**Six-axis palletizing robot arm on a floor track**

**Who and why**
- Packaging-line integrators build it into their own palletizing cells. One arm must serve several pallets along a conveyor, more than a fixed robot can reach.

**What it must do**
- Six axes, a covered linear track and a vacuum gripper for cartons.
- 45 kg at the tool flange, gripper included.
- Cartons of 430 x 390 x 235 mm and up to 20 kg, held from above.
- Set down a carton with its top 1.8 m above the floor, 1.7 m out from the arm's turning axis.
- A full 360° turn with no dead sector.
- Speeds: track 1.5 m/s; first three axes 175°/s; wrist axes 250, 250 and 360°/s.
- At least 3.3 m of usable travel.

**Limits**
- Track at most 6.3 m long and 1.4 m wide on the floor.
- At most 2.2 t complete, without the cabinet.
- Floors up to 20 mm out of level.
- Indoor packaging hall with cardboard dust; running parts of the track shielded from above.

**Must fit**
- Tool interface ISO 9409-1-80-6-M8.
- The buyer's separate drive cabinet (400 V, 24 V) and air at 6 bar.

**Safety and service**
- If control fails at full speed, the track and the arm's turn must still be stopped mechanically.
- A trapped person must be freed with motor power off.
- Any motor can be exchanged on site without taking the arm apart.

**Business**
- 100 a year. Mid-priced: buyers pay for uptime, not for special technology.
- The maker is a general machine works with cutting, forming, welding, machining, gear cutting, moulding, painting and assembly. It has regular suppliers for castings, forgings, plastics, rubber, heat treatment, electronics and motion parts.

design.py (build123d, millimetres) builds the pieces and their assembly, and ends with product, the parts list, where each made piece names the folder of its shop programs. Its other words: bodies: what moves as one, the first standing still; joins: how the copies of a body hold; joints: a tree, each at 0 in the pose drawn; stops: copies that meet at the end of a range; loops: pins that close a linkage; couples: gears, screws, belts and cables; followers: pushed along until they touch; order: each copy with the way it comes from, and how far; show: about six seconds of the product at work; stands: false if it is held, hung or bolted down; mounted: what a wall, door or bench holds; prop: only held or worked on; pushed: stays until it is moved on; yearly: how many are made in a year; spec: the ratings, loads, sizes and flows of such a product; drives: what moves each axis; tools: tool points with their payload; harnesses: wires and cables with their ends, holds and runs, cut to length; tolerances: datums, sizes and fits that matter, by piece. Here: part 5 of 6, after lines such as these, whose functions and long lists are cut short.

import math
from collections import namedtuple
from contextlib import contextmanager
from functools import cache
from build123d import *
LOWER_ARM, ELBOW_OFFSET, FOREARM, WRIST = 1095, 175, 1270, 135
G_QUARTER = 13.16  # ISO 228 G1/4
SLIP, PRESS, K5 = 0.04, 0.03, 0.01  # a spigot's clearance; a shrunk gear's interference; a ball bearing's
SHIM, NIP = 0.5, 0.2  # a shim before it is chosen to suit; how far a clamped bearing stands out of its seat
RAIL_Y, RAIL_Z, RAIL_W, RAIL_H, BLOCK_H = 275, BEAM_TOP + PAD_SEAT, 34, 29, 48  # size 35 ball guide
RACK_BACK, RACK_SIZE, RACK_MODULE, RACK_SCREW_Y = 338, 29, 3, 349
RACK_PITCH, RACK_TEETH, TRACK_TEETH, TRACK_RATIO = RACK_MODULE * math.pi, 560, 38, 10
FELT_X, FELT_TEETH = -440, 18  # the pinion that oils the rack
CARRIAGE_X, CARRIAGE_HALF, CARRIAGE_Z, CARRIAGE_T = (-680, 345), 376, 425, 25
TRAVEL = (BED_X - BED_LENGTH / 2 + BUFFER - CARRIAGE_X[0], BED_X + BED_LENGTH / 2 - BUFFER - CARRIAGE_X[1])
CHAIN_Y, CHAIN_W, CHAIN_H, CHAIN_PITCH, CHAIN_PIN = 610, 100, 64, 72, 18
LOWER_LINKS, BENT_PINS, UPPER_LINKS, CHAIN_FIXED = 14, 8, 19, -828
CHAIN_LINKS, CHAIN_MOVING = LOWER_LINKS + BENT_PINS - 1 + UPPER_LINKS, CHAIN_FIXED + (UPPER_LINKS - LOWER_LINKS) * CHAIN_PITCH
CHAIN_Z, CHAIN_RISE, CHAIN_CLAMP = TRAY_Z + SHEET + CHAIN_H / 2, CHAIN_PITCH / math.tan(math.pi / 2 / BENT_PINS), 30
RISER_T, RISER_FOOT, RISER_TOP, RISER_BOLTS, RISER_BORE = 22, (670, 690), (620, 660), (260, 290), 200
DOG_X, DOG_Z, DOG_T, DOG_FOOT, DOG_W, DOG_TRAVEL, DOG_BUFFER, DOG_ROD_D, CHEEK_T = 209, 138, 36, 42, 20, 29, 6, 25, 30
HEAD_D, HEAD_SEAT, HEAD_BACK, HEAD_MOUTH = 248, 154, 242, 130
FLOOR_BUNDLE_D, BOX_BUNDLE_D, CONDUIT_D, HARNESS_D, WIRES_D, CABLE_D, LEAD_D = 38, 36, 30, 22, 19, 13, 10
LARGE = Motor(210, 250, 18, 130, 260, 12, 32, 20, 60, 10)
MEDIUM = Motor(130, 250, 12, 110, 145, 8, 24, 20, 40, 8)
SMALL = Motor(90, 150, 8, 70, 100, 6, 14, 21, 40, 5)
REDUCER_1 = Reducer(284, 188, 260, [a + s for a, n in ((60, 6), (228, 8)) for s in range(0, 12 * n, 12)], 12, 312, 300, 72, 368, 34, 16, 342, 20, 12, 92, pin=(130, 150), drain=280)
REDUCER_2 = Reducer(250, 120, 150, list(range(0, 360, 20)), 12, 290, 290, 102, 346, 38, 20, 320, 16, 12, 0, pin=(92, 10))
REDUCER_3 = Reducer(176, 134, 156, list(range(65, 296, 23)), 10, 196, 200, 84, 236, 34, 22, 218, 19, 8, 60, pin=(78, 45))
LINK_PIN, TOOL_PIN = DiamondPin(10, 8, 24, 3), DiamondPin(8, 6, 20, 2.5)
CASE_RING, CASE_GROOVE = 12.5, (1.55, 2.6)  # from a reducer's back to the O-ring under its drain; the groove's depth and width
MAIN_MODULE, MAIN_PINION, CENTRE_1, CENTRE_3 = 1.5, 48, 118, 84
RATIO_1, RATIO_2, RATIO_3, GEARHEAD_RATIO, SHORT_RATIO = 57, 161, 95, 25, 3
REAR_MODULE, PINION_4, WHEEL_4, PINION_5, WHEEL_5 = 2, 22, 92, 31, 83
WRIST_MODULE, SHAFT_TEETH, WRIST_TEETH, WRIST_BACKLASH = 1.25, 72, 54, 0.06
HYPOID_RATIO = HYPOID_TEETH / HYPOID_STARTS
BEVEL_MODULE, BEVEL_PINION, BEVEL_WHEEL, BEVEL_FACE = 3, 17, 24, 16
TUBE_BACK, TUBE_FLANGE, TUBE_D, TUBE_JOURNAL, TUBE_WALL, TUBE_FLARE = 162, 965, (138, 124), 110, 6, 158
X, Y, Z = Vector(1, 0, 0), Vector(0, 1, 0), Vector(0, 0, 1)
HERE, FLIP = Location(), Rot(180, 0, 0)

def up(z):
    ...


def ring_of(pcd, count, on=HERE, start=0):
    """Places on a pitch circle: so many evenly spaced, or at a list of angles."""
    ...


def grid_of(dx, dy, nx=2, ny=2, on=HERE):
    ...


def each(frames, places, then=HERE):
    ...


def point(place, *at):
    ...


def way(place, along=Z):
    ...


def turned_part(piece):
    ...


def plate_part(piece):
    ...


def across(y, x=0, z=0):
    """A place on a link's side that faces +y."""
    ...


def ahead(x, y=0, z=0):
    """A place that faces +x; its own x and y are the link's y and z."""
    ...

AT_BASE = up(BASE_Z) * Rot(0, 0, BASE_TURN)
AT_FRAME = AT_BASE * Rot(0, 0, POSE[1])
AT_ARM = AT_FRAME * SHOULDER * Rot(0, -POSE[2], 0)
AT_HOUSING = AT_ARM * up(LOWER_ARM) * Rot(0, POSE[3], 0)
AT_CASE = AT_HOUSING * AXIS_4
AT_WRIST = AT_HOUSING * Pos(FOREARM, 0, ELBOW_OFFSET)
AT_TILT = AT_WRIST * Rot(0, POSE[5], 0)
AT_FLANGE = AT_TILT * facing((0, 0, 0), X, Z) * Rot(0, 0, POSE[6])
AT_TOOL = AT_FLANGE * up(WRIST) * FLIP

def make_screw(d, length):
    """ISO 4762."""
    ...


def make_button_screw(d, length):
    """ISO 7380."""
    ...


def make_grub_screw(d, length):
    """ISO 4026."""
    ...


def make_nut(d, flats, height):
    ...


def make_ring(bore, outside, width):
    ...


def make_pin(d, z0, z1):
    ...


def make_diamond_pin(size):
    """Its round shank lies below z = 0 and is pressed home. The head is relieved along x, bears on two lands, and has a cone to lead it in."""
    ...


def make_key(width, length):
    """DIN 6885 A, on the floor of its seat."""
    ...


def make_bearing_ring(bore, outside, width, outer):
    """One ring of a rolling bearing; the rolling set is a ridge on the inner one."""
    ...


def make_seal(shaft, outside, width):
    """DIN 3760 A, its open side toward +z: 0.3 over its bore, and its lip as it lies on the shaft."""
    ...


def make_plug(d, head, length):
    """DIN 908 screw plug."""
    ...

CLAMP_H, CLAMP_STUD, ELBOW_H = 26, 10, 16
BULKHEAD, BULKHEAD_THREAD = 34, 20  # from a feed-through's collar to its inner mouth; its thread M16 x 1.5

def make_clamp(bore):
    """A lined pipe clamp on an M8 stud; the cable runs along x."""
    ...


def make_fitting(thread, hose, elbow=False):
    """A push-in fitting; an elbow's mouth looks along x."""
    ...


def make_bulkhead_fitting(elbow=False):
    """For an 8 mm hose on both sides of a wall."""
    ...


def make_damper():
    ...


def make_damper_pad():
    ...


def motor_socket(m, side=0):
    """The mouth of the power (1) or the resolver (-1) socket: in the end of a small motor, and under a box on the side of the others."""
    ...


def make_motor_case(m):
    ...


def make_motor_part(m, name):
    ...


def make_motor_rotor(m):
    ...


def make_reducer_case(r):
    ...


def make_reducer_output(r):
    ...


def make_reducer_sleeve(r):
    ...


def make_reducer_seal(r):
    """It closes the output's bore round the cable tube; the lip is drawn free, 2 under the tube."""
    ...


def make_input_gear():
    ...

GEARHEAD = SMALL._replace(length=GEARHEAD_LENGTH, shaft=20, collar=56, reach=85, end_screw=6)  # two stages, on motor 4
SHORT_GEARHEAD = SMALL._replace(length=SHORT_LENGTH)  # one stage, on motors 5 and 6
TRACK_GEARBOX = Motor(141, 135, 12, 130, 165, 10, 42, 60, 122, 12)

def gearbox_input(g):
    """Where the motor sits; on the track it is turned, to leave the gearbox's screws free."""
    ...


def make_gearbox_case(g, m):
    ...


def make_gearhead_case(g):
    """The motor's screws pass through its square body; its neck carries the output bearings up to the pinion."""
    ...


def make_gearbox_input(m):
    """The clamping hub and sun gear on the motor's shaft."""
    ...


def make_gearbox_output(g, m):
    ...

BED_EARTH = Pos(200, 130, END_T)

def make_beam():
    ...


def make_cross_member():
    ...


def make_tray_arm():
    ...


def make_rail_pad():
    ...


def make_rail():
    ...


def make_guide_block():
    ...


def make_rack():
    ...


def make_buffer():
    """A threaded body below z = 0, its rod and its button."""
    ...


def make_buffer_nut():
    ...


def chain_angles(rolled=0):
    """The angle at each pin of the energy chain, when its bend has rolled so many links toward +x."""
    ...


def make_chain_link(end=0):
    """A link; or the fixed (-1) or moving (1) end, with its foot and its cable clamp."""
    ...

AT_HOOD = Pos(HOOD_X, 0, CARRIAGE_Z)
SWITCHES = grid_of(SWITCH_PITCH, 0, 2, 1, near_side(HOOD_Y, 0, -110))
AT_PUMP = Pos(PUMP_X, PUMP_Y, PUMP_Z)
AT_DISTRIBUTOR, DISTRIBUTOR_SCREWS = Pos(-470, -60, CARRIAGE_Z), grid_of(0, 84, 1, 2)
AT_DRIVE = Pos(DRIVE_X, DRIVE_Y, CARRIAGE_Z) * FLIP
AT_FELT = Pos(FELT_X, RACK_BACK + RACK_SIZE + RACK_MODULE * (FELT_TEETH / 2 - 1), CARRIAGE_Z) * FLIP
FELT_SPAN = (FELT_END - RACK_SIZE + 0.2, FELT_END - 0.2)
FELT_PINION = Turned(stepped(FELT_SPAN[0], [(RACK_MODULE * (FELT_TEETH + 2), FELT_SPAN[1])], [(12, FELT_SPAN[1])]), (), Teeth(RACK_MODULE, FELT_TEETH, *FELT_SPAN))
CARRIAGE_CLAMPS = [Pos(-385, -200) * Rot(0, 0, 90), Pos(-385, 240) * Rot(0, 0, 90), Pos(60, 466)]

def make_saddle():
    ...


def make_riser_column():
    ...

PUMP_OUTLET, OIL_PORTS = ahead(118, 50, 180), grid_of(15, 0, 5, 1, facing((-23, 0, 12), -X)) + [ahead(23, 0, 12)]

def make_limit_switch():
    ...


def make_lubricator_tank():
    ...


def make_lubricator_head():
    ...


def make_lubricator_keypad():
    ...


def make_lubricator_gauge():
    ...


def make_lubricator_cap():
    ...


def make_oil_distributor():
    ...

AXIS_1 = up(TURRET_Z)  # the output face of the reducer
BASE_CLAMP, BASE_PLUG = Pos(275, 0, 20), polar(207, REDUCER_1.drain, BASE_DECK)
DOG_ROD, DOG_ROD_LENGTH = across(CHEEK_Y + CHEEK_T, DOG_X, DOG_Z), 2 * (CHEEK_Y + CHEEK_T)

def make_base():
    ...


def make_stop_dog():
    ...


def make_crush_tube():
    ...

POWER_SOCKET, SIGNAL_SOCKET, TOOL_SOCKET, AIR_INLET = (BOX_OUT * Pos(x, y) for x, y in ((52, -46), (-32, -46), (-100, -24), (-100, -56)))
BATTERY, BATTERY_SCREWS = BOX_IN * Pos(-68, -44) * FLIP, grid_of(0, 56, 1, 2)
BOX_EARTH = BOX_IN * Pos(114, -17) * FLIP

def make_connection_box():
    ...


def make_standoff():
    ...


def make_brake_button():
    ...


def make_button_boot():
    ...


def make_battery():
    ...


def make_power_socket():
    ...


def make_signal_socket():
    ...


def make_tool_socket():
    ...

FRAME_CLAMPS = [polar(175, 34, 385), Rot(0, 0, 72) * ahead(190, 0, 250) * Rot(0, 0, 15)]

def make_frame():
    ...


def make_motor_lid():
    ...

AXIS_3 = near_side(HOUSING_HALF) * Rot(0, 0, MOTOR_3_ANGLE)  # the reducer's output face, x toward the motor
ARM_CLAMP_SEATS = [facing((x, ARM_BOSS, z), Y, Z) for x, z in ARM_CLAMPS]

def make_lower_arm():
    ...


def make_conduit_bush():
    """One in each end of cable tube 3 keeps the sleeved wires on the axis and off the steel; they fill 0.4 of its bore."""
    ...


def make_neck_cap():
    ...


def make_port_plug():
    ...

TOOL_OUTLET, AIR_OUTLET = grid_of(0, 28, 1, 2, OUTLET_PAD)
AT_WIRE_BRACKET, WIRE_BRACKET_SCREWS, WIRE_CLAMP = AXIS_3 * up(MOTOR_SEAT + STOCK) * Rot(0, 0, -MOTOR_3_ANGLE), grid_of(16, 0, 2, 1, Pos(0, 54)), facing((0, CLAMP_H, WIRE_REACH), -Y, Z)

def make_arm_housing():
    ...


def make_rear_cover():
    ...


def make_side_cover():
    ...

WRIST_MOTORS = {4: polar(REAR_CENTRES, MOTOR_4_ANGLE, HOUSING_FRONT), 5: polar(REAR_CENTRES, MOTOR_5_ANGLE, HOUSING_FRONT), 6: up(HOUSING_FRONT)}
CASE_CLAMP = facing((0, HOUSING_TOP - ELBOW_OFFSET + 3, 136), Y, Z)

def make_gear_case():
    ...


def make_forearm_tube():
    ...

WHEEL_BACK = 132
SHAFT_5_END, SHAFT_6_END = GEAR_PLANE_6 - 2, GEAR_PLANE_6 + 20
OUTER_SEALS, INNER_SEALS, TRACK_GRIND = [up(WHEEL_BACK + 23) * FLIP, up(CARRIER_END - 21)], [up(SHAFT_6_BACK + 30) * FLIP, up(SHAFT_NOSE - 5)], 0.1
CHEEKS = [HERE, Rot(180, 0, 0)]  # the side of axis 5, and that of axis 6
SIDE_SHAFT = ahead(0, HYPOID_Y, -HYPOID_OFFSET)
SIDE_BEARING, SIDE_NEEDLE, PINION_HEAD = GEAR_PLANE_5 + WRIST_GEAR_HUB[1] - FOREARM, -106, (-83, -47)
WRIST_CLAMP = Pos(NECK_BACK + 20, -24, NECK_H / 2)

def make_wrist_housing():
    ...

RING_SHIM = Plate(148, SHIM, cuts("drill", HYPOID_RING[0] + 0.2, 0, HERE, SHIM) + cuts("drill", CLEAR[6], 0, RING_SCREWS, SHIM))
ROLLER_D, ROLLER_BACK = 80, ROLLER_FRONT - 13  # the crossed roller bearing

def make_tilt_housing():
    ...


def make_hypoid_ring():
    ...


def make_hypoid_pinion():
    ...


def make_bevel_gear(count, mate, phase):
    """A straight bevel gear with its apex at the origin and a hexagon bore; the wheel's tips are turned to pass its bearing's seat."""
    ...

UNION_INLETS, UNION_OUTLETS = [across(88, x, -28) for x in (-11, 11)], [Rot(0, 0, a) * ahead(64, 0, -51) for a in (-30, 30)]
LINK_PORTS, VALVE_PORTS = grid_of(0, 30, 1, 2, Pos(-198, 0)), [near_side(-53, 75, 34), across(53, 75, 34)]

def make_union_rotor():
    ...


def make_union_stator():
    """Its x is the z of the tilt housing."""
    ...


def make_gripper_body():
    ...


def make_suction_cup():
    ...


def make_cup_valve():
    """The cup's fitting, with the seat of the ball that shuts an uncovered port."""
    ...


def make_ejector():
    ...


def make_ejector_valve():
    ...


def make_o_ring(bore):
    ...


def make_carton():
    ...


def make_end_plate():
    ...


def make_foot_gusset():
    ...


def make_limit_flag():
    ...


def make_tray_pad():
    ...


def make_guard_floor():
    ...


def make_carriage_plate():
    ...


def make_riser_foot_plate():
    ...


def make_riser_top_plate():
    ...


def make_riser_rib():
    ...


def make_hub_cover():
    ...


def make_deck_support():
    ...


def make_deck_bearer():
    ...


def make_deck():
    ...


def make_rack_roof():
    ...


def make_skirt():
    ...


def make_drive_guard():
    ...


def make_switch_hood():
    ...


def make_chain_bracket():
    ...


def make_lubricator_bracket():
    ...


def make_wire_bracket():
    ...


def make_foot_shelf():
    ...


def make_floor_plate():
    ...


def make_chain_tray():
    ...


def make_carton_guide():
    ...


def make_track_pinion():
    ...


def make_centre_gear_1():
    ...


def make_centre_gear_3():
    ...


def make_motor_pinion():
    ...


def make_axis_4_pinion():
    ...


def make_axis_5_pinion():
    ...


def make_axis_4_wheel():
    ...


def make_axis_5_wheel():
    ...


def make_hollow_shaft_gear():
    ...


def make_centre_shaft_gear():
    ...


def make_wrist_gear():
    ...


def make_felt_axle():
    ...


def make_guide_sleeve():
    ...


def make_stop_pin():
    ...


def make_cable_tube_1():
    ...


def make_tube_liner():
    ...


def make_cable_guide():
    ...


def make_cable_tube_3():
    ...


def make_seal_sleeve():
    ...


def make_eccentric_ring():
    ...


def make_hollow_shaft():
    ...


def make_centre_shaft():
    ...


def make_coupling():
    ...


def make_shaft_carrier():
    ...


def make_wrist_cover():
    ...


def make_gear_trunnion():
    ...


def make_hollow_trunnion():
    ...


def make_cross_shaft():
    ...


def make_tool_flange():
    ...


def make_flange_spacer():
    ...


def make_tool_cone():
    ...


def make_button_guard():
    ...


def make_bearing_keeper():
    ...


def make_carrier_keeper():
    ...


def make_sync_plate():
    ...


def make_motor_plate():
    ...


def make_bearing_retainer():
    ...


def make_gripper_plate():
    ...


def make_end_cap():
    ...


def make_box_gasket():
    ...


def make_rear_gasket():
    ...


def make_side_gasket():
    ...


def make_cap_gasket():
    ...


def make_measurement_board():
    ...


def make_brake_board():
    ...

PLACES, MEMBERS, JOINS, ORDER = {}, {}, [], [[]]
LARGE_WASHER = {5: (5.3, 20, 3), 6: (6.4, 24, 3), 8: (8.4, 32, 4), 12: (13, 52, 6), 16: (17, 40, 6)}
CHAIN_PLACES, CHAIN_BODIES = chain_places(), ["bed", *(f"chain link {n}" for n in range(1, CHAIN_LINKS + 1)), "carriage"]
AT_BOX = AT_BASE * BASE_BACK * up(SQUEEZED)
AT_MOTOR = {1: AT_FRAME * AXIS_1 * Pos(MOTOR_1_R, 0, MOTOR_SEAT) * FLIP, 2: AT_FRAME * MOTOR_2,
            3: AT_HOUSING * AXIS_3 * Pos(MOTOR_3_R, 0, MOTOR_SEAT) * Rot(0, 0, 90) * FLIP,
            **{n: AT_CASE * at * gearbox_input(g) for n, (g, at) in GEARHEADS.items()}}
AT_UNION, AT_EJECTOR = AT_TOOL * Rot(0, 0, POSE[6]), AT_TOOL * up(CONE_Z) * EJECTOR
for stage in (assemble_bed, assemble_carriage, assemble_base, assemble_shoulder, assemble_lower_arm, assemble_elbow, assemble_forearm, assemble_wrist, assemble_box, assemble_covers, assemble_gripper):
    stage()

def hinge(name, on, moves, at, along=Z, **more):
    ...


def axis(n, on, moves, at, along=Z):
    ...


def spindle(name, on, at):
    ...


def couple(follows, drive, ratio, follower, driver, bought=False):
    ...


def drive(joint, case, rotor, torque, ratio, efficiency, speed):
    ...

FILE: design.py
JOINTS = [
    {"name": "track", "type": "slide", "on": "bed", "moves": "carriage", "at": [0, RAIL_Y, RAIL_Z + BLOCK_H], "axis": [1, 0, 0], "range": list(TRAVEL)},  # buffer to buffer
    axis(1, "carriage", "frame", AT_FRAME * AXIS_1),
    axis(2, "frame", "lower arm", AT_ARM, -Y),
    axis(3, "lower arm", "arm housing", AT_HOUSING, Y),
    axis(4, "arm housing", "forearm", AT_CASE),
    axis(5, "forearm", "tilt housing", AT_WRIST, Y),
    axis(6, "tilt housing", "flange", AT_FLANGE * up(WRIST)),
    {"name": "stop dog", "type": "slide", "on": "carriage", "moves": "stop dog", "at": point(AT_BASE, DOG_X, 0, DOG_Z), "axis": way(AT_BASE, Y), "range": [-DOG_TRAVEL, DOG_TRAVEL]},
    spindle("track pinion", "carriage", AT_DRIVE),
    spindle("track rotor", "carriage", AT_DRIVE * gearbox_input(TRACK_GEARBOX)),
    spindle("felt pinion", "carriage", AT_FELT * up(FELT_SPAN[0])),
    spindle("centre gear 1", "frame", AT_FRAME * AXIS_1),
    spindle("rotor 1", "frame", AT_MOTOR[1]),
    spindle("rotor 2", "frame", AT_MOTOR[2]),
    spindle("centre gear 3", "arm housing", AT_HOUSING * AXIS_3),
    spindle("rotor 3", "arm housing", AT_MOTOR[3]),
    spindle("pinion 4", "arm housing", AT_CASE * WRIST_MOTORS[4]),
    spindle("rotor 4", "arm housing", AT_MOTOR[4]),
    spindle("pinion 5", "arm housing", AT_CASE * WRIST_MOTORS[5]),
    spindle("rotor 5", "arm housing", AT_MOTOR[5]),
    spindle("rotor 6", "arm housing", AT_MOTOR[6]),
    spindle("hollow shaft", "forearm", AT_CASE * up(WHEEL_BACK)),
    spindle("centre shaft", "forearm", AT_CASE * up(SHAFT_5_END)),
    spindle("side shaft 5", "forearm", AT_WRIST * CHEEKS[0] * SIDE_SHAFT * up(SIDE_BEARING)),
    spindle("side shaft 6", "forearm", AT_WRIST * CHEEKS[1] * SIDE_SHAFT * up(SIDE_BEARING)),
    spindle("cross shaft", "tilt housing", AT_TILT * CHEEKS[1] * across(60)),
    spindle(CHAIN_BODIES[1], "bed", CHAIN_PLACES[1]),
    *[hinge(link, on, link, at, range=[-2 - angle, 30 - angle], limp=True) for on, link, at, angle in zip(CHAIN_BODIES[1:], CHAIN_BODIES[2:-1], CHAIN_PLACES[2:], chain_angles()[1:])],
]
COUPLES = [
    couple("track pinion", "track", 360 / (TRACK_TEETH * RACK_PITCH), "Track pinion-1", "Rack-1"),
    couple("track rotor", "track pinion", TRACK_RATIO, "Track gearbox input-1", "Track gearbox output-1", True),
    couple("felt pinion", "track", 360 / (FELT_TEETH * RACK_PITCH), "Felt pinion-1", "Rack-1"),
    couple("centre gear 1", "axis 1", RATIO_1, "Reducer 1 sleeve-1", "Reducer 1 output-1", True),
    couple("rotor 1", "centre gear 1", CENTRE_1 / MAIN_PINION, "Motor pinion-1", "Centre gear 1-1"),
    couple("rotor 2", "axis 2", -RATIO_2, "Reducer 2 input gear-1", "Reducer 2 output-1", True),
    couple("centre gear 3", "axis 3", -RATIO_3, "Reducer 3 sleeve-1", "Reducer 3 output-1", True),
    couple("rotor 3", "centre gear 3", CENTRE_3 / MAIN_PINION, "Motor pinion-2", "Centre gear 3-1"),
    couple("pinion 4", "axis 4", -WHEEL_4 / PINION_4, "Axis 4 pinion-1", "Axis 4 wheel-1"),
    couple("rotor 4", "pinion 4", GEARHEAD_RATIO, "Gearhead input-1", "Gearhead output-1", True),
    couple("side shaft 5", "axis 5", HYPOID_RATIO, "Hypoid pinion-1", "Hypoid ring-2"),
    couple("hollow shaft", "side shaft 5", -WRIST_TEETH / SHAFT_TEETH, "Hollow shaft gear-1", "Wrist gear-1"),
    couple("pinion 5", "hollow shaft", -WHEEL_5 / PINION_5, "Axis 5 pinion-1", "Axis 5 wheel-1"),
    couple("rotor 5", "pinion 5", SHORT_RATIO, "Short gearhead input-1", "Short gearhead output-1", True),
    couple("cross shaft", "axis 6", -BEVEL_WHEEL / BEVEL_PINION, "Bevel pinion-1", "Bevel wheel-1"),
    couple("side shaft 6", "cross shaft", HYPOID_RATIO, "Hypoid pinion-2", "Hypoid ring-1"),
    couple("centre shaft", "side shaft 6", -WRIST_TEETH / SHAFT_TEETH, "Centre shaft gear-1", "Wrist gear-2"),
    couple("rotor 6", "centre shaft", SHORT_RATIO, "Short gearhead input-2", "Short gearhead output-2", True),
]
TORQUE = {LARGE: 29, MEDIUM: 12, SMALL: 3.2}  # N m, rated
WRIST_RATIO = SHORT_RATIO * HYPOID_RATIO * WRIST_TEETH / SHAFT_TEETH  # a hypoid mesh passes on 0.71 of its torque at a friction of 0.1
DRIVES = [
    drive("track", "Track motor case-1", "Medium motor rotor-1", TORQUE[MEDIUM], 2000 * TRACK_RATIO / (RACK_MODULE * TRACK_TEETH), 0.88, 1500),
    drive("axis 1", "Medium motor case-1", "Medium motor rotor-2", TORQUE[MEDIUM], RATIO_1 * CENTRE_1 / MAIN_PINION, 0.8, 175),
    drive("axis 2", "Large motor case-1", "Large motor rotor-1", TORQUE[LARGE], RATIO_2, 0.8, 175),
    drive("axis 3", "Medium motor case-2", "Medium motor rotor-3", TORQUE[MEDIUM], RATIO_3 * CENTRE_3 / MAIN_PINION, 0.8, 175),
    drive("axis 4", "Small motor case-1", "Small motor rotor-1", TORQUE[SMALL], GEARHEAD_RATIO * WHEEL_4 / PINION_4, 0.85, 250),
    {**drive("axis 5", "Small motor case-2", "Small motor rotor-2", TORQUE[SMALL], WRIST_RATIO * WHEEL_5 / PINION_5, 0.65, 250), "with": "axis 4"},
    {**drive("axis 6", "Small motor case-3", "Small motor rotor-3", TORQUE[SMALL], WRIST_RATIO * BEVEL_WHEEL / BEVEL_PINION, 0.62, 360), "with": "axis 4"},  # this motor turns with axis 5 too
]


# ================================================================ wiring
# The drives, contactors and the two-channel stop circuit are in a cabinet of their own; a stop takes motor power and RELEASE away, and the brakes close.
#   U, V, W 1 to 6   400 V from the cabinet's drives, at MOTOR_AMPS: two floor cables, power socket, arm harness, motor
#   U, V, W 7        400 V for the track, with its brake in one cable; like every motor, it has a 630 V power plug and a resolver plug of its own
#   RELEASE, +24V    24 V, 3 A for the six brakes: power socket, brake board J1; its J2, arm harness, motors.
#                    The cabinet breaks RELEASE with dry contacts; a suppressor across each coil then ends its current against 35 V
#   +24V, A, B       24 V, 0.3 A and the RS-485 link: signal socket, measurement board J3; its J1 and J2 read three resolvers each
#   VBAT             7.2 V from the battery to J4
#   SCREEN           the resolver cables' drain wires: from each motor's case to J1 and J2, and through the board's posts to the earthed box
#   TOOL24           24 V, 0.5 A with VALVE (suck), BLOW (let go) and VACUUM: tool sockets on base and arm housing, rotary union, ejector; air at 6 bar takes the same way
#   IO24             24 V, 1 A for both limit switches and the lubricator, each on its own cable through the chain
#   PE               to each motor, to a screw in the connection box, and to one on the bed; fuses for all rails are in the cabinet
MOTOR_AMPS, BRAKE_AMPS = {LARGE: 23, MEDIUM: 10, SMALL: 2.5}, 0.5
MOTOR_WIRE = {LARGE: "4 mm2", MEDIUM: "1.5 mm2", SMALL: "0.75 mm2"}
MOTORS = {1: MEDIUM, 2: LARGE, 3: MEDIUM, 4: SMALL, 5: SMALL, 6: SMALL}
RESOLVER_PLUGS = {"J1": (1, 2, 3), "J2": (4, 5, 6)}
PHASES = {"U": "black", "V": "black", "W": "black", "PE": "green-yellow"}
MOTOR_PIN = {"U": 1, "V": 2, "PE": 3, "BRAKE": 4, "GND": 5, "W": 6}  # the usual order of a six-pole M23 power plug
LINK_NETS, BRAKE_FEED, TOOL_NETS = ["+24V", "GND", "A", "B"], ["+24V", "GND", "RELEASE"], ["TOOL24", "VALVE", "TOOL0", "VACUUM", "BLOW"]
DATA_COLOURS, M12_COLOURS = ["white", "brown", "green", "yellow", "grey", "pink", "clear"], ["brown", "white", "blue", "black", "grey"]  # DIN 47100, IEC 61076-2-101


def resolver_nets(n):
    """A resolver's eight places in a plug; the seventh takes the drain wire of the cable's screen."""
    return ["EXC", "GND", f"SIN{n}", "MID", f"COS{n}", "MID", "SCREEN", None]


def end(on, by, at, **more):
    return {"on": on, "by": by, "at": point(at), "out": way(at), "row": way(at, X), **more}


def angled(on, by, at, **more):
    return end(on, by, at, exit=way(at, X), row=way(at, Y), **more)


def lug(screw, d, at, out):
    return {"on": screw, "by": f"ring M{d}", "at": point(at), "out": way(at, out), "row": way(at)}


def on_board(board, ref):
    return {"board": f"{board} board-1", "ref": ref, "keyed": "numbered sleeve"}


def held(clamp, seat):
    return {"by": clamp, "at": point(seat, 0, 0, CLAMP_H), "along": way(seat, X)}


def fork(frame, at, along):
    return {"at": point(frame, *at), "along": way(frame, along)}


def led(frame, *points):
    return [point(frame, *p) for p in points]


def covered(cover, *via):
    return {"via": list(via), "cover": cover}


def cable(kind, d, start, stop, nets, colours, amps, first_pins=(1, 1)):
    return {"kind": kind, "d": d, "from": start, "to": stop, "cores": [[net, *(str(k + pin) for pin in first_pins), colour, amps] for k, (net, colour) in enumerate(zip(nets, colours)) if net]}


def air(start, stop, kind="blue PU hose", d=8):
    return {"kind": kind, "d": d, "from": start, "to": stop}


def tool_cable(start, stop):
    return cable("5x0.25 robot cable", 5, start, stop, TOOL_NETS, M12_COLOURS, 0.5)


def hose(name, kind, d, start, stop, *via, **more):
    return {"name": name, "ends": {"a": start, "b": stop}, "runs": [{"via": ["a", *via, "b"], **more}], "cables": [air("a", "b", kind, d)]}


def motor_ends(n, case, at, m, **more):
    plugs = ("Mini-Fit 2x3", "Micro-Fit 2x4") if m is SMALL else ("M23 6", "M23 12")
    return {f"{name}{n}": end(case, plug, at * motor_socket(m, side), **more) for name, plug, side in zip("mr", plugs, (1, -1))}


def inside(socket, depth=10):
    return socket * up(-depth) * FLIP


def power_pins(numbers):
    """The back of the power socket: a module of four large contacts, three modules of eight, and the frame's PE."""
    back = inside(AT_BOX * POWER_SOCKET)
    modules = grid_of(14.6, 0, 4, 1, back)
    pins = grid_of(0, 7.5, 1, 4, modules[0]) + each(modules[1:], grid_of(6.5, 7.5, 2, 4)) + [back * Pos(35, 0)]
    return end("Power socket-1", "ferrule", back, pins={str(n): point(pins[n - 1]) for n in numbers})


ELBOW_MOUTH = ahead(20, 0, ELBOW_H)
# Motor 2 has the 40 A module, the other phases the next two; the last module holds only earths and 24 V.
POWER_NETS = [f"{phase}2" for phase in PHASES] + [f"{phase}{n}" for n in MOTORS if n != 2 for phase in "UVW"] + [None] + [f"PE{n}" for n in MOTORS if n != 2] + BRAKE_FEED + ["PE"]
POWER_PIN = {net: pin for pin, net in enumerate(POWER_NETS, 1)}
MOTOR_CORES = [(f"{phase}{n}", POWER_PIN[f"{phase}{n}"], n, MOTOR_PIN[phase], MOTOR_WIRE[m], colour, MOTOR_AMPS[m] * (phase != "PE")) for n, m in MOTORS.items() for phase, colour in PHASES.items()]
CONDUIT = "conduit 23"
ARM_HARNESS = {
    "name": "Arm", "after": "@wrist",
    "ends": {
        "power": power_pins([core[1] for core in MOTOR_CORES]), "brakes": on_board("Brake", "J2"), **{ref: on_board("Measurement", ref) for ref in RESOLVER_PLUGS},
        "air in": end("Air fitting-1", "fitting", inside(AT_BOX * AIR_INLET, BULKHEAD)), "tool in": end("Tool socket-2", "M12 5", inside(AT_BOX * TOOL_SOCKET, BULKHEAD)),
        "air out": end("Air elbow-1", "fitting", inside(AT_HOUSING * AIR_OUTLET, BULKHEAD)), "tool out": end("Tool socket-1", "M12 5", inside(AT_HOUSING * TOOL_OUTLET, BULKHEAD), fitted_in_place=True),
        **{name: plug for n, m in MOTORS.items() for name, plug in motor_ends(n, DRIVES[n]["by"][0], AT_MOTOR[n], m, keyed="numbered sleeve", fitted_in_place=True).items()}},
    "holds": {
        "box": fork(AT_BASE, (290, -25, 135), (0.7, -0.7, -0.2)), "base": held("Harness clamp-1", AT_BASE * BASE_CLAMP),
        "post": held("Harness clamp-2", AT_FRAME * FRAME_CLAMPS[0]), "shoulder": fork(AT_FRAME * FRAME_CLAMPS[0], (30, 0, CLAMP_H), X),
        "frame": held("Conduit clamp-1", AT_FRAME * FRAME_CLAMPS[1]), **{f"arm {n}": held(f"Conduit clamp-{n + 1}", AT_ARM * seat) for n, seat in enumerate(ARM_CLAMP_SEATS, 1)},
        "bracket": held("Wire clamp-1", AT_HOUSING * AT_WIRE_BRACKET * WIRE_CLAMP),
        "elbow": fork(AT_HOUSING, (0, -145, 0), -Y), "housing": fork(AT_HOUSING, (-135, -10, 104), (-1, 0.2, 0.3))},
    "runs": [
        covered("braid", "power", 215, "box"), covered("braid", "brakes", 190, "box"), ["air in", 185, "box"], ["tool in", 135, "box"], ["J1", 175, "box"], ["J2", 160, "box"],
        # The service loop lets the connection box come 350 mm off the base, to be wired or to have its battery changed.
        covered("braid", "box", 390, *led(AT_BASE, (272, 45, 160), (295, 110, 125), (335, 95, 62), (335, 30, 46)), "base"),
        # Through axes 1 and 3 the wires lie loose in their cover, and are clamped untwisted with the axis in the middle of its range.
        covered("sleeve", "base", 780, *led(AT_BASE, (170, 0, 30), (60, 0, 26), (0, 0, 100)), *led(AT_FRAME, (0, 0, 240), (25, 50, 340), (80, 92, 400)), "post", 30, "shoulder"),
        *[covered("sleeve", "shoulder", 340, *led(AT_FRAME, (250, 70, 400), (285, 30 + y, 340), (250, 8 + y, 305), (210, y, 335)), name) for name, y in (("m1", -17), ("r1", 17))],
        *[covered("sleeve", "shoulder", 605, *led(AT_FRAME, (250, 60, 420), (250, -55, 430), (150, -105, 450 + z), (0, -115, 490 + z)), name) for name, z in (("m2", -17), ("r2", 17))],
        covered(CONDUIT, "shoulder", 440, *led(AT_FRAME, (250, 100, 392), (282, 108, 330), (235, 130, 268), (140, 170, 250)), "frame"),
        covered(CONDUIT, "frame", 690, *led(AT_FRAME, (-50, 270, 300), (-150, 300, 440)), *led(AT_ARM, (25, 290, 100)), "arm 1"),
        covered(CONDUIT, "arm 1", 301, "arm 2", 291, "arm 3"),
        # The conduit ends at the lower arm's last clamp. From there a soft sleeve twists with the wires: 128 degrees each way over 0.7 m.
        covered("sleeve", "arm 3", 700, *[point(p) for p in ring_of(216, (-45, -10, 25, 60, 90), AT_ARM * ahead(0, HEAD_BACK, LOWER_ARM - 108))], *led(AT_HOUSING, *[(0, y, 0) for y in (200, 150, 100, 50, 0)]), "bracket", 20, "elbow"),
        *[covered("sleeve", "elbow", length, *led(AT_HOUSING, (2, -185, -35), (12, -145, -75), (15, -30, -90), (x + 35, -5, z + 10), (x + 5, -35, z)), name) for name, length, x, z in (("m3", 400, -40, -109), ("r3", 425, -70, -123))],
        covered("braid", "elbow", 335, *led(AT_HOUSING, (-12, -185, 22), (-35, -150, 52), (-45, -90, 68), (-75, -35, 92)), "housing"),
        *[covered("sleeve", "housing", length + z, *led(AT_HOUSING * Pos(0, z / 2, z), *points), f"{plug}{n}") for plug, z in (("m", -14), ("r", 14))
          for n, length, points in ((6, 160, [(-195, 0, 130), (-195, 0, 170)]), (5, 265, [(-190, 35, 170), (-200, 52, 255)]), (4, 265, [(-200, -30, 175), (-215, -50, 255)]))],
        ["housing", 235, *led(AT_HOUSING, (-172, 28, 165), (-172, 18, 250)), "air out"], ["housing", 180, *led(AT_HOUSING, (-175, -25, 165)), "tool out"]],
    "wires": [[net, f"power.{pin}", f"m{n}.{at_motor}", f"{size} PTFE 600 V {colour}", amps] for net, pin, n, at_motor, size, colour, amps in MOTOR_CORES]
    + [[net, f"brakes.{pin}", f"m{n}.{at_motor}", f"0.5 mm2 PTFE {colour}", BRAKE_AMPS] for n in MOTORS for net, pin, at_motor, colour in ((f"BRAKE{n}", n + 6, MOTOR_PIN["BRAKE"], "red"), ("GND", n, MOTOR_PIN["GND"], "blue"))],
    "cables": [cable("6x0.14 screened robot cable", 4.4, ref, f"r{n}", resolver_nets(n), DATA_COLOURS, 0.05, (8 * k + 1, 1)) for ref, axes in RESOLVER_PLUGS.items() for k, n in enumerate(axes)]
    + [air("air in", "air out"), tool_cable("tool in", "tool out")],
}
BOX_LEADS = [
    {"name": "Link", "after": "Air fitting-1", "ends": {"socket": end("Signal socket-1", "solder", inside(AT_BOX * SIGNAL_SOCKET)), "board": on_board("Measurement", "J3")},
     "runs": [covered("twisted", "socket", 90, "board")], "wires": [[net, f"socket.{n}", f"board.{n}", f"AWG24 {colour}", 0.3] for n, (net, colour) in enumerate(zip(LINK_NETS, DATA_COLOURS), 1)]},
    {"name": "Battery lead", "after": "Air fitting-1", "ends": {"cell": end("Battery-1", "lead", AT_BOX * BATTERY * up(20)), "board": on_board("Measurement", "J4")},
     "runs": [covered("twisted", "cell", 85, "board")], "wires": [["VBAT", "cell.1", "board.1", "AWG24 red", 0.05], ["GND", "cell.2", "board.2", "AWG24 black", 0.05]]},
    {"name": "Brake feed", "after": "Air fitting-1", "ends": {"socket": power_pins([POWER_PIN[net] for net in BRAKE_FEED]), "board": on_board("Brake", "J1")},
     "runs": [["socket", 90, "board"]], "wires": [[net, f"socket.{POWER_PIN[net]}", f"board.{n}", f"0.75 mm2 {colour}", 6 * BRAKE_AMPS] for n, (net, colour) in enumerate(zip(BRAKE_FEED, ("red", "blue", "orange")), 1)]},
    {"name": "Box earth", "after": "Air fitting-1", "ends": {"socket": power_pins([POWER_PIN["PE"]]), "screw": lug("Screw M5x8-2", 5, AT_BOX * BOX_EARTH, -X)},
     "runs": [["socket", 55, "screw"]], "wires": [["PE", f"socket.{POWER_PIN['PE']}", "screw.1", "4 mm2 PTFE green-yellow", 0]]},
]
TOOL_HARNESS = {
    "name": "Tool",
    "ends": {"air": end("Air elbow-1", "fitting", AT_HOUSING * AIR_OUTLET * ELBOW_MOUTH), "plug": angled("Tool socket-1", "M12 5", AT_HOUSING * TOOL_OUTLET * up(14)),
             "inlet": end("Union stator-1", "fitting", AT_UNION * UNION_INLETS[0]), "slip ring": end("Union stator-1", "M12 5", AT_UNION * UNION_INLETS[1])},
    "holds": {"case": held("Cable clamp-1", AT_CASE * CASE_CLAMP), "wrist": held("Cable clamp-2", AT_WRIST * WRIST_CLAMP), "union": fork(AT_UNION, (8, 178, -14), (0, 1, 0.6))},
    "runs": [["air", 296, "case"], ["plug", 308, "case"], ["case", 1100, *led(AT_HOUSING, (400, 70, 300), (700, 110, 230)), "wrist"],
             ["wrist", 760, *led(AT_WRIST, (-170, 0, 170), (-40, 100, 185), (30, 215, 80), (45, 245, -50)), "union"], ["union", 97, "inlet"], ["union", 54, "slip ring"]],
    "cables": [air("air", "inlet"), tool_cable("plug", "slip ring")],
}
VALVE_LEAD = {"name": "Valve lead", "ends": {"slip ring": end("Union rotor-1", "lead", AT_TOOL * UNION_OUTLETS[1]), "valve": end("Ejector valve-1", "M12 5", AT_EJECTOR * VALVE_PORTS[1])},
              "runs": [["slip ring", 270, *led(AT_TOOL, (125, 105, -75), (180, 150, -105)), "valve"]], "cables": [tool_cable("slip ring", "valve")]}
ON_CARRIAGE = each(up(CARRIAGE_Z), CARRIAGE_CLAMPS)
CHAIN_WIRE = {LARGE: "10 mm2", MEDIUM: "2.5 mm2", SMALL: "0.75 mm2"}  # thicker than in the arm for all but the small motors: they lie close in jackets, and bear less heat
FLOOR_CORES = ([[net, str(pin), str(pin), f"{colour} {CHAIN_WIRE[MOTORS[n]]}", amps] for net, pin, n, _, _, colour, amps in sorted(MOTOR_CORES, key=lambda core: core[1])]
               + [[net, *[str(POWER_PIN[net])] * 2, *core] for net, *core in [(net, "black 0.75 mm2", 6 * BRAKE_AMPS) for net in BRAKE_FEED] + [("PE", "green-yellow 4 mm2", 0)]])

FLOOR_CABLES = [
    {"kind": "24x1.5 screened chain cable", "d": 19, "to": "power", "cores": FLOOR_CORES[4:]},
    {"kind": "4x10 screened servo chain cable", "d": 17, "to": "power", "cores": FLOOR_CORES[:4]},
    {"kind": "6x2.5 screened servo chain cable", "d": 12, "to": "m7",
     "cores": [[net, *[str(MOTOR_PIN[net.strip("7")])] * 2, *core] for net, *core in
               [(f"{phase}7", colour, MOTOR_AMPS[MEDIUM] * (phase != "PE")) for phase, colour in PHASES.items()] + [("BRAKE7", "red 0.5 mm2", BRAKE_AMPS), ("GND", "blue 0.5 mm2", BRAKE_AMPS)]]},
    cable("6x0.14 screened chain cable", 6, "", "r7", resolver_nets(7), DATA_COLOURS, 0.05),
    cable("4x0.34 screened chain cable", 7, "", "signal", LINK_NETS, DATA_COLOURS, 0.3), tool_cable("", "tool"), air("", "air"),
    *[cable("3x0.34 chain cable", 5, "", name, ["IO24", name.upper(), "IO0"], M12_COLOURS, 0.1) for name in ("limit1", "limit2")],  # IEC 60947-5-2: a normally closed output is pin 2
    cable("3x0.34 chain cable", 5, "", "pump", ["IO24", None, "IO0", "PUMP"], M12_COLOURS, 0.9)]
FLOOR_HARNESS = {
    "name": "Floor",
    "ends": {
        **{f"cabinet {n}": {"by": "open", "at": point(ahead(CHAIN_FIXED + CHAIN_CLAMP + 130, CHAIN_Y, CHAIN_Z) * at), "out": [-1, 0, 0]} for n, at in enumerate([HERE] + ring_of(FLOOR_BUNDLE_D + 6, len(FLOOR_CABLES) - 1))},
        "power": angled("Power socket-1", f"heavy-duty {len(POWER_NETS)}", AT_BOX * POWER_SOCKET * up(22) * Rot(0, 0, -90), amps=40, mm2=10), "signal": end("Signal socket-1", "M23 8", AT_BOX * SIGNAL_SOCKET * up(18)),
        "tool": end("Tool socket-2", "M12 5", AT_BOX * TOOL_SOCKET * up(14)), "air": end("Air fitting-1", "fitting", AT_BOX * AIR_INLET * up(24)),
        **motor_ends(7, "Track motor case-1", PLACES["Track motor case"][0], MEDIUM), "pump": end("Lubricator head-1", "lead", AT_PUMP * across(21, -50, 230)),
        **{f"limit{n}": angled(f"Limit switch-{n}", "M12 4", AT_HOOD * switch * across(42, 0, -24) * Rot(0, 0, 205 - 25 * n), keyed="numbered sleeve") for n, switch in enumerate(SWITCHES, 1)}},
    "holds": {
        **{name: {"by": f"Chain {name} end-1", **fork(HERE, (x + CHAIN_CLAMP, CHAIN_Y, z), -X)} for name, x, z in (("fixed", CHAIN_FIXED, CHAIN_Z), ("moving", CHAIN_MOVING, CHAIN_Z + CHAIN_RISE))},
        "near": held("Lead clamp-1", ON_CARRIAGE[0]), "far": held("Lead clamp-2", ON_CARRIAGE[1]), "outrigger": held("Bundle clamp-1", ON_CARRIAGE[2]), "box": fork(AT_BOX, (POWER_SOCKET.position.X, -190, 145), Y)},
    "runs": [
        *[[f"cabinet {n}", 133 if n else 130, "fixed"] for n in range(len(FLOOR_CABLES))],
        {"via": ["fixed", (CHAIN_LINKS + 1) * CHAIN_PITCH + 2 * CHAIN_CLAMP, "moving"], "chain": True},
        ["moving", 370, "m7"], ["moving", 405, "r7"], covered("grey sleeve", "moving", 540, [-250, 590, 520], "outrigger", 210, "box"),
        ["box", 123, "power"], *[["box", length, *led(AT_BOX, (x, -100, 215)), name] for name, x, length in (("signal", 5, 225), ("tool", -50, 295), ("air", -40, 300))],
        ["moving", 435, [-380, 570, 520], [-385, 400, 460], "far", 441, "near"], ["far", 830, [-420, 120, 440], [-650, -20, 465], [-715, -130, 600], "pump"],
        ["near", 360, [-385, -380, 440], [-340, -428, 395], "limit1"], ["near", 510, [-380, -370, 445], [-330, -405, 405], [-200, -400, 390], "limit2"]],
    "cables": [{**c, "from": f"cabinet {n}"} for n, c in enumerate(FLOOR_CABLES)],
}
OIL_WAYS = {4: (925, [(-530, -110), (-450, -260), (-380, -350), (60, -352)]), 3: (335, [(-555, -110), (-490, -270)]), 1: (480, [(-565, -20), (-490, 270)]),  # elbow: length, way; 5 feeds the felt pinion
            5: (490, [(-548, -12), (-460, 230), (-440, 310, 14)]), 2: (1015, [(-530, -5), (-430, 230), (-390, 325, RISER_T), (-300, 338, RISER_T), (-210, 345, RISER_T), (60, 356)])}
HOSES = (
    [hose("Oil feed", "clear PA hose", 6, end("Lubricator head-1", "fitting", AT_PUMP * PUMP_OUTLET), end("Oil distributor-1", "fitting", AT_DISTRIBUTOR * OIL_PORTS[-1]), 360, [-490, -210, 590], [-410, -100, 450]),
     hose("Ejector feed", "blue PU hose", 8, end("Union rotor-1", "fitting", AT_TOOL * UNION_OUTLETS[0]), end("Ejector valve-1", "fitting", AT_EJECTOR * VALVE_PORTS[0]), 260, *led(AT_TOOL, (140, -90, -65), (200, -115, -95)))]
    + [hose(f"Oil line {n}", "brown PA hose", 4, end("Oil distributor-1", "fitting", AT_DISTRIBUTOR * port), end(f"Oil elbow-{n}", "fitting", PLACES["Oil elbow"][n - 1] * ELBOW_MOUTH), length, *[point(up(CARRIAGE_Z + 8) * Pos(*p)) for p in points])
       for port, (n, (length, points)) in zip(OIL_PORTS, OIL_WAYS.items())]
    + [hose(f"Vacuum link {n // 2}", "black PU hose", 12, *[end(f"Vacuum fitting-{k}", "fitting", PLACES["Vacuum fitting"][k - 1] * up(24)) for k in (n - 1, n)], 200) for n in (2, 4)])
AT_EARTH = PLACES["End plate"][0] * BED_EARTH
EARTH_LEAD = {"name": "Bed earth", "ends": {"screw": lug("Screw M6x12-1", 6, AT_EARTH, X), "cabinet": {"by": "open", "at": point(AT_EARTH, 140, -10, 8), "out": way(AT_EARTH, -X)}},
              "runs": [["screw", 130, "cabinet"]], "wires": [["PE", "screw.1", "cabinet.1", "10 mm2 green-yellow", 0]]}
HARNESSES = [ARM_HARNESS, *BOX_LEADS, TOOL_HARNESS, VALVE_LEAD, FLOOR_HARNESS, EARTH_LEAD, *HOSES]


def copies(name, piece):
    return [at * piece for at in PLACES[name]]


if __name__ == "__main__":
    assembly = Compound(children=[
        *copies("Beam", make_beam()),  # Beam
        *copies("Cross member", make_cross_member()),  # Cross member
        *copies("Tray arm", make_tray_arm()),  # Tray arm
        *copies("Rail pad", make_rail_pad()),  # Rail pad
        *copies("End plate", make_end_plate()),  # End plate
        *copies("Foot gusset", make_foot_gusset()),  # Foot gusset
        *copies("Limit flag", make_limit_flag()),  # Limit flag
        *copies("Tray pad", make_tray_pad()),  # Tray pad
        *copies("Guard floor", make_guard_floor()),  # Guard floor
        *copies("Carriage plate", make_carriage_plate()),  # Carriage plate
        *copies("Riser foot plate", make_riser_foot_plate()),  # Riser foot plate
        *copies("Riser top plate", make_riser_top_plate()),  # Riser top plate
        *copies("Riser rib", make_riser_rib()),  # Riser rib
        *copies("Hub cover", make_hub_cover()),  # Hub cover
        *copies("Deck support", make_deck_support()),  # Deck support
        *copies("Deck", make_deck()),  # Deck
        *copies("Rack roof", make_rack_roof()),  # Rack roof
        *copies("Skirt", make_skirt()),  # Skirt
        *copies("Drive guard", make_drive_guard()),  # Drive guard
        *copies("Switch hood", make_switch_hood()),  # Switch hood
        *copies("Chain bracket", make_chain_bracket()),  # Chain bracket
        *copies("Lubricator bracket", make_lubricator_bracket()),  # Lubricator bracket
        *copies("Foot shelf", make_foot_shelf()),  # Foot shelf
        *copies("Floor plate", make_floor_plate()),  # Floor plate
        *copies("Chain tray", make_chain_tray()),  # Chain tray
        *copies("Carton guide", make_carton_guide()),  # Carton guide
        *copies("Wire bracket", make_wire_bracket()),  # Wire bracket
        *copies("Saddle", make_saddle()),  # Saddle
        *copies("Riser column", make_riser_column()),  # Riser column
        *copies("Base", make_base()),  # Base
        *copies("Frame", make_frame()),  # Frame
        *copies("Lower arm", make_lower_arm()),  # Lower arm
        *copies("Arm housing", make_arm_housing()),  # Arm housing
        *copies("Gear case", make_gear_case()),  # Gear case
        *copies("Forearm tube", make_forearm_tube()),  # Forearm tube
        *copies("Wrist housing", make_wrist_housing()),  # Wrist housing
        *copies("Tilt housing", make_tilt_housing()),  # Tilt housing
        *copies("Connection box", make_connection_box()),  # Connection box
        *copies("Motor lid", make_motor_lid()),  # Motor lid
        *copies("Rear cover", make_rear_cover()),  # Rear cover
        *copies("Side cover", make_side_cover()),  # Side cover
        *copies("Track pinion", make_track_pinion()),  # Track pinion
        *copies("Centre gear 1", make_centre_gear_1()),  # Centre gear 1
        *copies("Centre gear 3", make_centre_gear_3()),  # Centre gear 3
        *copies("Motor pinion", make_motor_pinion()),  # Motor pinion
        *copies("Axis 4 pinion", make_axis_4_pinion()),  # Axis 4 pinion
        *copies("Axis 5 pinion", make_axis_5_pinion()),  # Axis 5 pinion
        *copies("Axis 4 wheel", make_axis_4_wheel()),  # Axis 4 wheel
        *copies("Axis 5 wheel", make_axis_5_wheel()),  # Axis 5 wheel
        *copies("Hollow shaft gear", make_hollow_shaft_gear()),  # Hollow shaft gear
        *copies("Centre shaft gear", make_centre_shaft_gear()),  # Centre shaft gear
        *copies("Wrist gear", make_wrist_gear()),  # Wrist gear
        *copies("Guide sleeve", make_guide_sleeve()),  # Guide sleeve
        *copies("Felt axle", make_felt_axle()),  # Felt axle
        *copies("Stop pin", make_stop_pin()),  # Stop pin
        *copies("Cable tube 1", make_cable_tube_1()),  # Cable tube 1
        *copies("Cable tube 3", make_cable_tube_3()),  # Cable tube 3
        *copies("Seal sleeve", make_seal_sleeve()),  # Seal sleeve
        *copies("Eccentric ring", make_eccentric_ring()),  # Eccentric ring
        *copies("Hollow shaft", make_hollow_shaft()),  # Hollow shaft
        *copies("Centre shaft", make_centre_shaft()),  # Centre shaft
        *copies("Coupling", make_coupling()),  # Coupling
        *copies("Shaft carrier", make_shaft_carrier()),  # Shaft carrier
        *copies("Wrist cover", make_wrist_cover()),  # Wrist cover
        *copies("Gear trunnion", make_gear_trunnion()),  # Gear trunnion
        *copies("Hollow trunnion", make_hollow_trunnion()),  # Hollow trunnion
        *copies("Cross shaft", make_cross_shaft()),  # Cross shaft
        *copies("Tool flange", make_tool_flange()),  # Tool flange
        *copies("Flange spacer", make_flange_spacer()),  # Flange spacer
        *copies("Tool cone", make_tool_cone()),  # Tool cone
        *copies("Bearing keeper", make_bearing_keeper()),  # Bearing keeper
        *copies("Carrier keeper", make_carrier_keeper()),  # Carrier keeper
        *copies("Sync plate", make_sync_plate()),  # Sync plate
        *copies("Button guard", make_button_guard()),  # Button guard
        *copies("Stop dog", make_stop_dog()),  # Stop dog
        *copies("Motor plate", make_motor_plate()),  # Motor plate
        *copies("Bearing retainer", make_bearing_retainer()),  # Bearing retainer
        *copies("Gripper plate", make_gripper_plate()),  # Gripper plate
        *copies("End cap", make_end_cap()),  # End cap
        *copies("Box gasket", make_box_gasket()),  # Box gasket
        *copies("Rear gasket", make_rear_gasket()),  # Rear gasket
        *copies("Side gasket", make_side_gasket()),  # Side gasket
        *copies("Cap gasket", make_cap_gasket()),  # Cap gasket
        *copies("Gripper body", make_gripper_body()),  # Gripper body
        *copies("Measurement board", make_measurement_board()),  # Measurement board
        *copies("Brake board", make_brake_board()),  # Brake board
        *copies("Deck bearer", make_deck_bearer()),  # Deck bearer
        *copies("Crush tube", make_crush_tube()),  # Crush tube
        *copies("Tube liner", make_tube_liner()),  # Tube liner
        *copies("Cable guide", make_cable_guide()),  # Cable guide
        *copies("Rail", make_rail()),  # Rail
        *copies("Guide block", make_guide_block()),  # Guide block
        *copies("Rack", make_rack()),  # Rack
        *copies("Felt pinion", turned_part(FELT_PINION)),  # Felt pinion
        *copies("Buffer", make_buffer()),  # Buffer
        *copies("Buffer nut", make_buffer_nut()),  # Buffer nut
        *copies("Chain link", make_chain_link()),  # Chain link
        *copies("Chain fixed end", make_chain_link(-1)),  # Chain fixed end
        *copies("Chain moving end", make_chain_link(1)),  # Chain moving end
        *copies("Chain pin", make_pin(CHAIN_PIN, CHAIN_W / 2 - 10, CHAIN_W / 2 + 1)),  # Chain pin
        *copies("Limit switch", make_limit_switch()),  # Limit switch
        *copies("Lubricator head", make_lubricator_head()),  # Lubricator head
        *copies("Lubricator tank", make_lubricator_tank()),  # Lubricator tank
        *copies("Lubricator keypad", make_lubricator_keypad()),  # Lubricator keypad
        *copies("Lubricator gauge", make_lubricator_gauge()),  # Lubricator gauge
        *copies("Lubricator cap", make_lubricator_cap()),  # Lubricator cap
        *copies("Oil distributor", make_oil_distributor()),  # Oil distributor
        *copies("Oil elbow", make_fitting(8, 4, True)),  # Oil elbow
        *copies("Air fitting", make_bulkhead_fitting()),  # Air fitting
        *copies("Air elbow", make_bulkhead_fitting(True)),  # Air elbow
        *copies("Vacuum fitting", make_fitting(G_QUARTER, 12)),  # Vacuum fitting
        *copies("Port stopper", make_pin(G_QUARTER, -7, 0)),  # Port stopper
        *copies("Oil plug", make_plug(12, 19, 10)),  # Oil plug
        *copies("Access plug", make_plug(12, 19, 10)),  # Access plug
        *copies("Lead clamp", make_clamp(LEAD_D)),  # Lead clamp
        *copies("Cable clamp", make_clamp(CABLE_D)),  # Cable clamp
        *copies("Wire clamp", make_clamp(WIRES_D)),  # Wire clamp
        *copies("Harness clamp", make_clamp(HARNESS_D)),  # Harness clamp
        *copies("Conduit clamp", make_clamp(CONDUIT_D)),  # Conduit clamp
        *copies("Bundle clamp", make_clamp(BOX_BUNDLE_D)),  # Bundle clamp
        *copies("Conduit bush", make_conduit_bush()),  # Conduit bush
        *copies("Large motor case", make_motor_case(LARGE)),  # Large motor case
        *copies("Large motor stator", make_motor_part(LARGE, "stator")),  # Large motor stator
        *copies("Large motor brake", make_motor_part(LARGE, "brake")),  # Large motor brake
        *copies("Large motor resolver", make_motor_part(LARGE, "resolver")),  # Large motor resolver
        *copies("Large motor rotor", make_motor_rotor(LARGE)),  # Large motor rotor
        *copies("Medium motor case", make_motor_case(MEDIUM)),  # Medium motor case
        *copies("Medium motor stator", make_motor_part(MEDIUM, "stator")),  # Medium motor stator
        *copies("Medium motor brake", make_motor_part(MEDIUM, "brake")),  # Medium motor brake
        *copies("Medium motor resolver", make_motor_part(MEDIUM, "resolver")),  # Medium motor resolver
        *copies("Medium motor rotor", make_motor_rotor(MEDIUM)),  # Medium motor rotor
        *copies("Small motor case", make_motor_case(SMALL)),  # Small motor case
        *copies("Small motor stator", make_motor_part(SMALL, "stator")),  # Small motor stator
        *copies("Small motor brake", make_motor_part(SMALL, "brake")),  # Small motor brake
        *copies("Small motor resolver", make_motor_part(SMALL, "resolver")),  # Small motor resolver
        *copies("Small motor rotor", make_motor_rotor(SMALL)),  # Small motor rotor
        *copies("Track motor case", make_motor_case(MEDIUM)),  # Track motor case
        *copies("Track gearbox case", make_gearbox_case(TRACK_GEARBOX, MEDIUM)),  # Track gearbox case
        *copies("Track gearbox output", make_gearbox_output(TRACK_GEARBOX, MEDIUM)),  # Track gearbox output
        *copies("Track gearbox input", make_gearbox_input(MEDIUM)),  # Track gearbox input
        *copies("Gearhead case", make_gearhead_case(GEARHEAD)),  # Gearhead case
        *copies("Gearhead output", make_gearbox_output(GEARHEAD, SMALL)),  # Gearhead output
        *copies("Gearhead input", make_gearbox_input(SMALL)),  # Gearhead input
        *copies("Short gearhead case", make_gearhead_case(SHORT_GEARHEAD)),  # Short gearhead case
        *copies("Short gearhead output", make_gearbox_output(SHORT_GEARHEAD, SMALL)),  # Short gearhead output
        *copies("Short gearhead input", make_gearbox_input(SMALL)),  # Short gearhead input
        *copies("Reducer 1 case", make_reducer_case(REDUCER_1)),  # Reducer 1 case
        *copies("Reducer 1 output", make_reducer_output(REDUCER_1)),  # Reducer 1 output
        *copies("Reducer 1 sleeve", make_reducer_sleeve(REDUCER_1)),  # Reducer 1 sleeve
        *copies("Reducer 2 case", make_reducer_case(REDUCER_2)),  # Reducer 2 case
        *copies("Reducer 2 output", make_reducer_output(REDUCER_2)),  # Reducer 2 output
        *copies("Reducer 3 case", make_reducer_case(REDUCER_3)),  # Reducer 3 case
        *copies("Reducer 3 output", make_reducer_output(REDUCER_3)),  # Reducer 3 output
        *copies("Reducer 3 sleeve", make_reducer_sleeve(REDUCER_3)),  # Reducer 3 sleeve
        *copies("Reducer 1 seal", make_reducer_seal(REDUCER_1)),  # Reducer 1 seal
        *copies("Reducer 1 O-ring", make_o_ring(REDUCER_1.body - 2 - CASE_GROOVE[0])),  # Reducer 1 O-ring
        *copies("Reducer 3 seal", make_reducer_seal(REDUCER_3)),  # Reducer 3 seal
        *copies("Tube shim", make_ring(TUBE_JOURNAL + 0.2, 124, SHIM)),  # Tube shim
        *copies("Trunnion shim", make_ring(60.2, 68, SHIM)),  # Trunnion shim
        *copies("Ring shim", plate_part(RING_SHIM)),  # Ring shim
        *copies("Bevel pinion shim", make_ring(20.2, 35, SHIM)),  # Bevel pinion shim
        *copies("Bevel wheel shim", make_ring(28.2, 54, SHIM)),  # Bevel wheel shim
        *copies("Steady bush", make_ring(20.08, 26 - SLIP, 20)),  # Steady bush
        *copies("Button boot", make_button_boot()),  # Button boot
        *copies("Reducer 2 input gear", make_input_gear()),  # Reducer 2 input gear
        *copies("Hypoid ring", make_hypoid_ring()),  # Hypoid ring
        *copies("Hypoid pinion", make_hypoid_pinion()),  # Hypoid pinion
        *copies("Bevel pinion", make_bevel_gear(BEVEL_PINION, BEVEL_WHEEL, 0)),  # Bevel pinion
        *copies("Bevel wheel", make_bevel_gear(BEVEL_WHEEL, BEVEL_PINION, 0.5)),  # Bevel wheel
        *copies("Bearing 32922 outer", make_bearing_ring(110, 150, 25, True)),  # Bearing 32922 outer
        *copies("Bearing 32922 inner", make_bearing_ring(110, 150, 25, False)),  # Bearing 32922 inner
        *copies("Bearing 32912 outer", make_bearing_ring(60, 85, 17, True)),  # Bearing 32912 outer
        *copies("Bearing 32912 inner", make_bearing_ring(60, 85, 17, False)),  # Bearing 32912 inner
        *copies("Bearing 6908 outer", make_bearing_ring(40, 62, 12, True)),  # Bearing 6908 outer
        *copies("Bearing 6908 inner", make_bearing_ring(40, 62, 12, False)),  # Bearing 6908 inner
        *copies("Bearing 6903 outer", make_bearing_ring(17, 30, 7, True)),  # Bearing 6903 outer
        *copies("Bearing 6903 inner", make_bearing_ring(17, 30, 7, False)),  # Bearing 6903 inner
        *copies("Bearing 6009 outer", make_bearing_ring(45, 75, 16, True)),  # Bearing 6009 outer
        *copies("Bearing 6009 inner", make_bearing_ring(45, 75, 16, False)),  # Bearing 6009 inner
        *copies("Bearing 7304 outer", make_bearing_ring(20, 52, 15, True)),  # Bearing 7304 outer
        *copies("Bearing 7304 inner", make_bearing_ring(20, 52, 15, False)),  # Bearing 7304 inner
        *copies("Bearing RB5013 outer", make_bearing_ring(50, 80, 13, True)),  # Bearing RB5013 outer
        *copies("Bearing RB5013 inner", make_bearing_ring(50, 80, 13, False)),  # Bearing RB5013 inner
        *copies("Needle bearing HK2016", make_ring(20.02, 26 + 2 * PRESS, 16)),  # Needle bearing HK2016
        *copies("Needle bearing HK2020", make_ring(20.02, 26 + 2 * PRESS, 20)),  # Needle bearing HK2020
        *copies("Needle bearing HK2520", make_ring(25.02, 32 + 2 * PRESS, 20)),  # Needle bearing HK2520
        *copies("Thrust bearing AXK2035", make_ring(20.1, 35, 4)),  # Thrust bearing AXK2035
        *copies("Seal 125x150x12", make_seal(125, 150, 12)),  # Seal 125x150x12
        *copies("Seal 60x72x8", make_seal(60, 72, 8)),  # Seal 60x72x8
        *copies("Seal 42x55x8", make_seal(42 - TRACK_GRIND, 55, 8)),  # Seal 42x55x8
        *copies("Seal 20x28x4", make_seal(20 - TRACK_GRIND, 28, 4)),  # Seal 20x28x4
        *copies("Damper", make_damper()),  # Damper
        *copies("Dog buffer", make_ring(DOG_ROD_D - 3 * PRESS, 32, DOG_BUFFER)),  # Dog buffer
        *copies("Damper pad", make_damper_pad()),  # Damper pad
        *copies("Port plug", make_port_plug()),  # Port plug
        *copies("Neck cap", make_neck_cap()),  # Neck cap
        *copies("Standoff", make_standoff()),  # Standoff
        *copies("Brake button", make_brake_button()),  # Brake button
        *copies("Battery", make_battery()),  # Battery
        *copies("Power socket", make_power_socket()),  # Power socket
        *copies("Signal socket", make_signal_socket()),  # Signal socket
        *copies("Tool socket", make_tool_socket()),  # Tool socket
        *copies("Suction cup", make_suction_cup()),  # Suction cup
        *copies("Cup valve", make_cup_valve()),  # Cup valve
        *copies("Ejector", make_ejector()),  # Ejector
        *copies("Ejector valve", make_ejector_valve()),  # Ejector valve
        *copies("O-ring", make_o_ring(20)),  # O-ring
        *copies("Small O-ring", make_o_ring(6)),  # Small O-ring
        *copies("Retainer O-ring", make_o_ring(ROLLER_D)),  # Retainer O-ring
        *copies("Carton", make_carton()),  # Carton
        *copies("Key 5x16", make_key(5, 16)),  # Key 5x16
        *copies("Key 6x16", make_key(6, 16)),  # Key 6x16
        *copies("Dowel 6x16", make_pin(6, 0, 16)),  # Dowel 6x16
        *copies("Dowel 8x20", make_pin(8, 0, 20)),  # Dowel 8x20
        *copies("Dowel 8x35", make_pin(8, 0, 35)),  # Dowel 8x35
        *copies("Diamond pin 8", make_diamond_pin(TOOL_PIN)),  # Diamond pin 8
        *copies("Diamond pin 10", make_diamond_pin(LINK_PIN)),  # Diamond pin 10
        *copies("Dog rod", make_pin(DOG_ROD_D - SLIP, -DOG_ROD_LENGTH, 0)),  # Dog rod
        *copies("Stud M16x150", make_pin(16, -150, 0)),  # Stud M16x150
        *copies("Nut M6", make_nut(6, 10, 5.2)),  # Nut M6
        *copies("Nut M16", make_nut(16, 24, 14.8)),  # Nut M16
        *copies("Nut M20", make_nut(20, 30, 18)),  # Nut M20
        *copies("Shaft nut", make_nut(16, 24, 8)),  # Shaft nut
        *copies("Washer M8", make_ring(8.4, 16, 1.6)),  # Washer M8
        *copies("Washer M10", make_ring(10.5, 20, 2)),  # Washer M10
        *copies("Washer M12", make_ring(13, 24, 2.5)),  # Washer M12
        *copies("Washer M16", make_ring(17, 30, 3)),  # Washer M16
        *copies("Large washer M5", make_ring(*LARGE_WASHER[5])),  # Large washer M5
        *copies("Large washer M6", make_ring(*LARGE_WASHER[6])),  # Large washer M6
        *copies("Large washer M8", make_ring(*LARGE_WASHER[8])),  # Large washer M8
        *copies("Large washer M12", make_ring(*LARGE_WASHER[12])),  # Large washer M12
        *copies("Large washer M16", make_ring(*LARGE_WASHER[16])),  # Large washer M16
        *copies("Union rotor", make_union_rotor()),  # Union rotor
        *copies("Union stator", make_union_stator()),  # Union stator
        *copies("Button screw M5x12", make_button_screw(5, 12)),  # Button screw M5x12
        *copies("Button screw M6x10", make_button_screw(6, 10)),  # Button screw M6x10
        *copies("Button screw M6x12", make_button_screw(6, 12)),  # Button screw M6x12
        *copies("Button screw M6x16", make_button_screw(6, 16)),  # Button screw M6x16
        *copies("Button screw M8x20", make_button_screw(8, 20)),  # Button screw M8x20
        *copies("Set screw M6x30", make_grub_screw(6, 30)),  # Set screw M6x30
        *copies("Set screw M6x12", make_grub_screw(6, 12)),  # Set screw M6x12
        *copies("Screw M3x6", make_screw(3, 6)),  # Screw M3x6
        *copies("Screw M3x8", make_screw(3, 8)),  # Screw M3x8
        *copies("Screw M4x10", make_screw(4, 10)),  # Screw M4x10
        *copies("Screw M4x20", make_screw(4, 20)),  # Screw M4x20
        *copies("Screw M5x8", make_screw(5, 8)),  # Screw M5x8
        *copies("Screw M5x12", make_screw(5, 12)),  # Screw M5x12
        *copies("Screw M5x16", make_screw(5, 16)),  # Screw M5x16
        *copies("Screw M5x20", make_screw(5, 20)),  # Screw M5x20
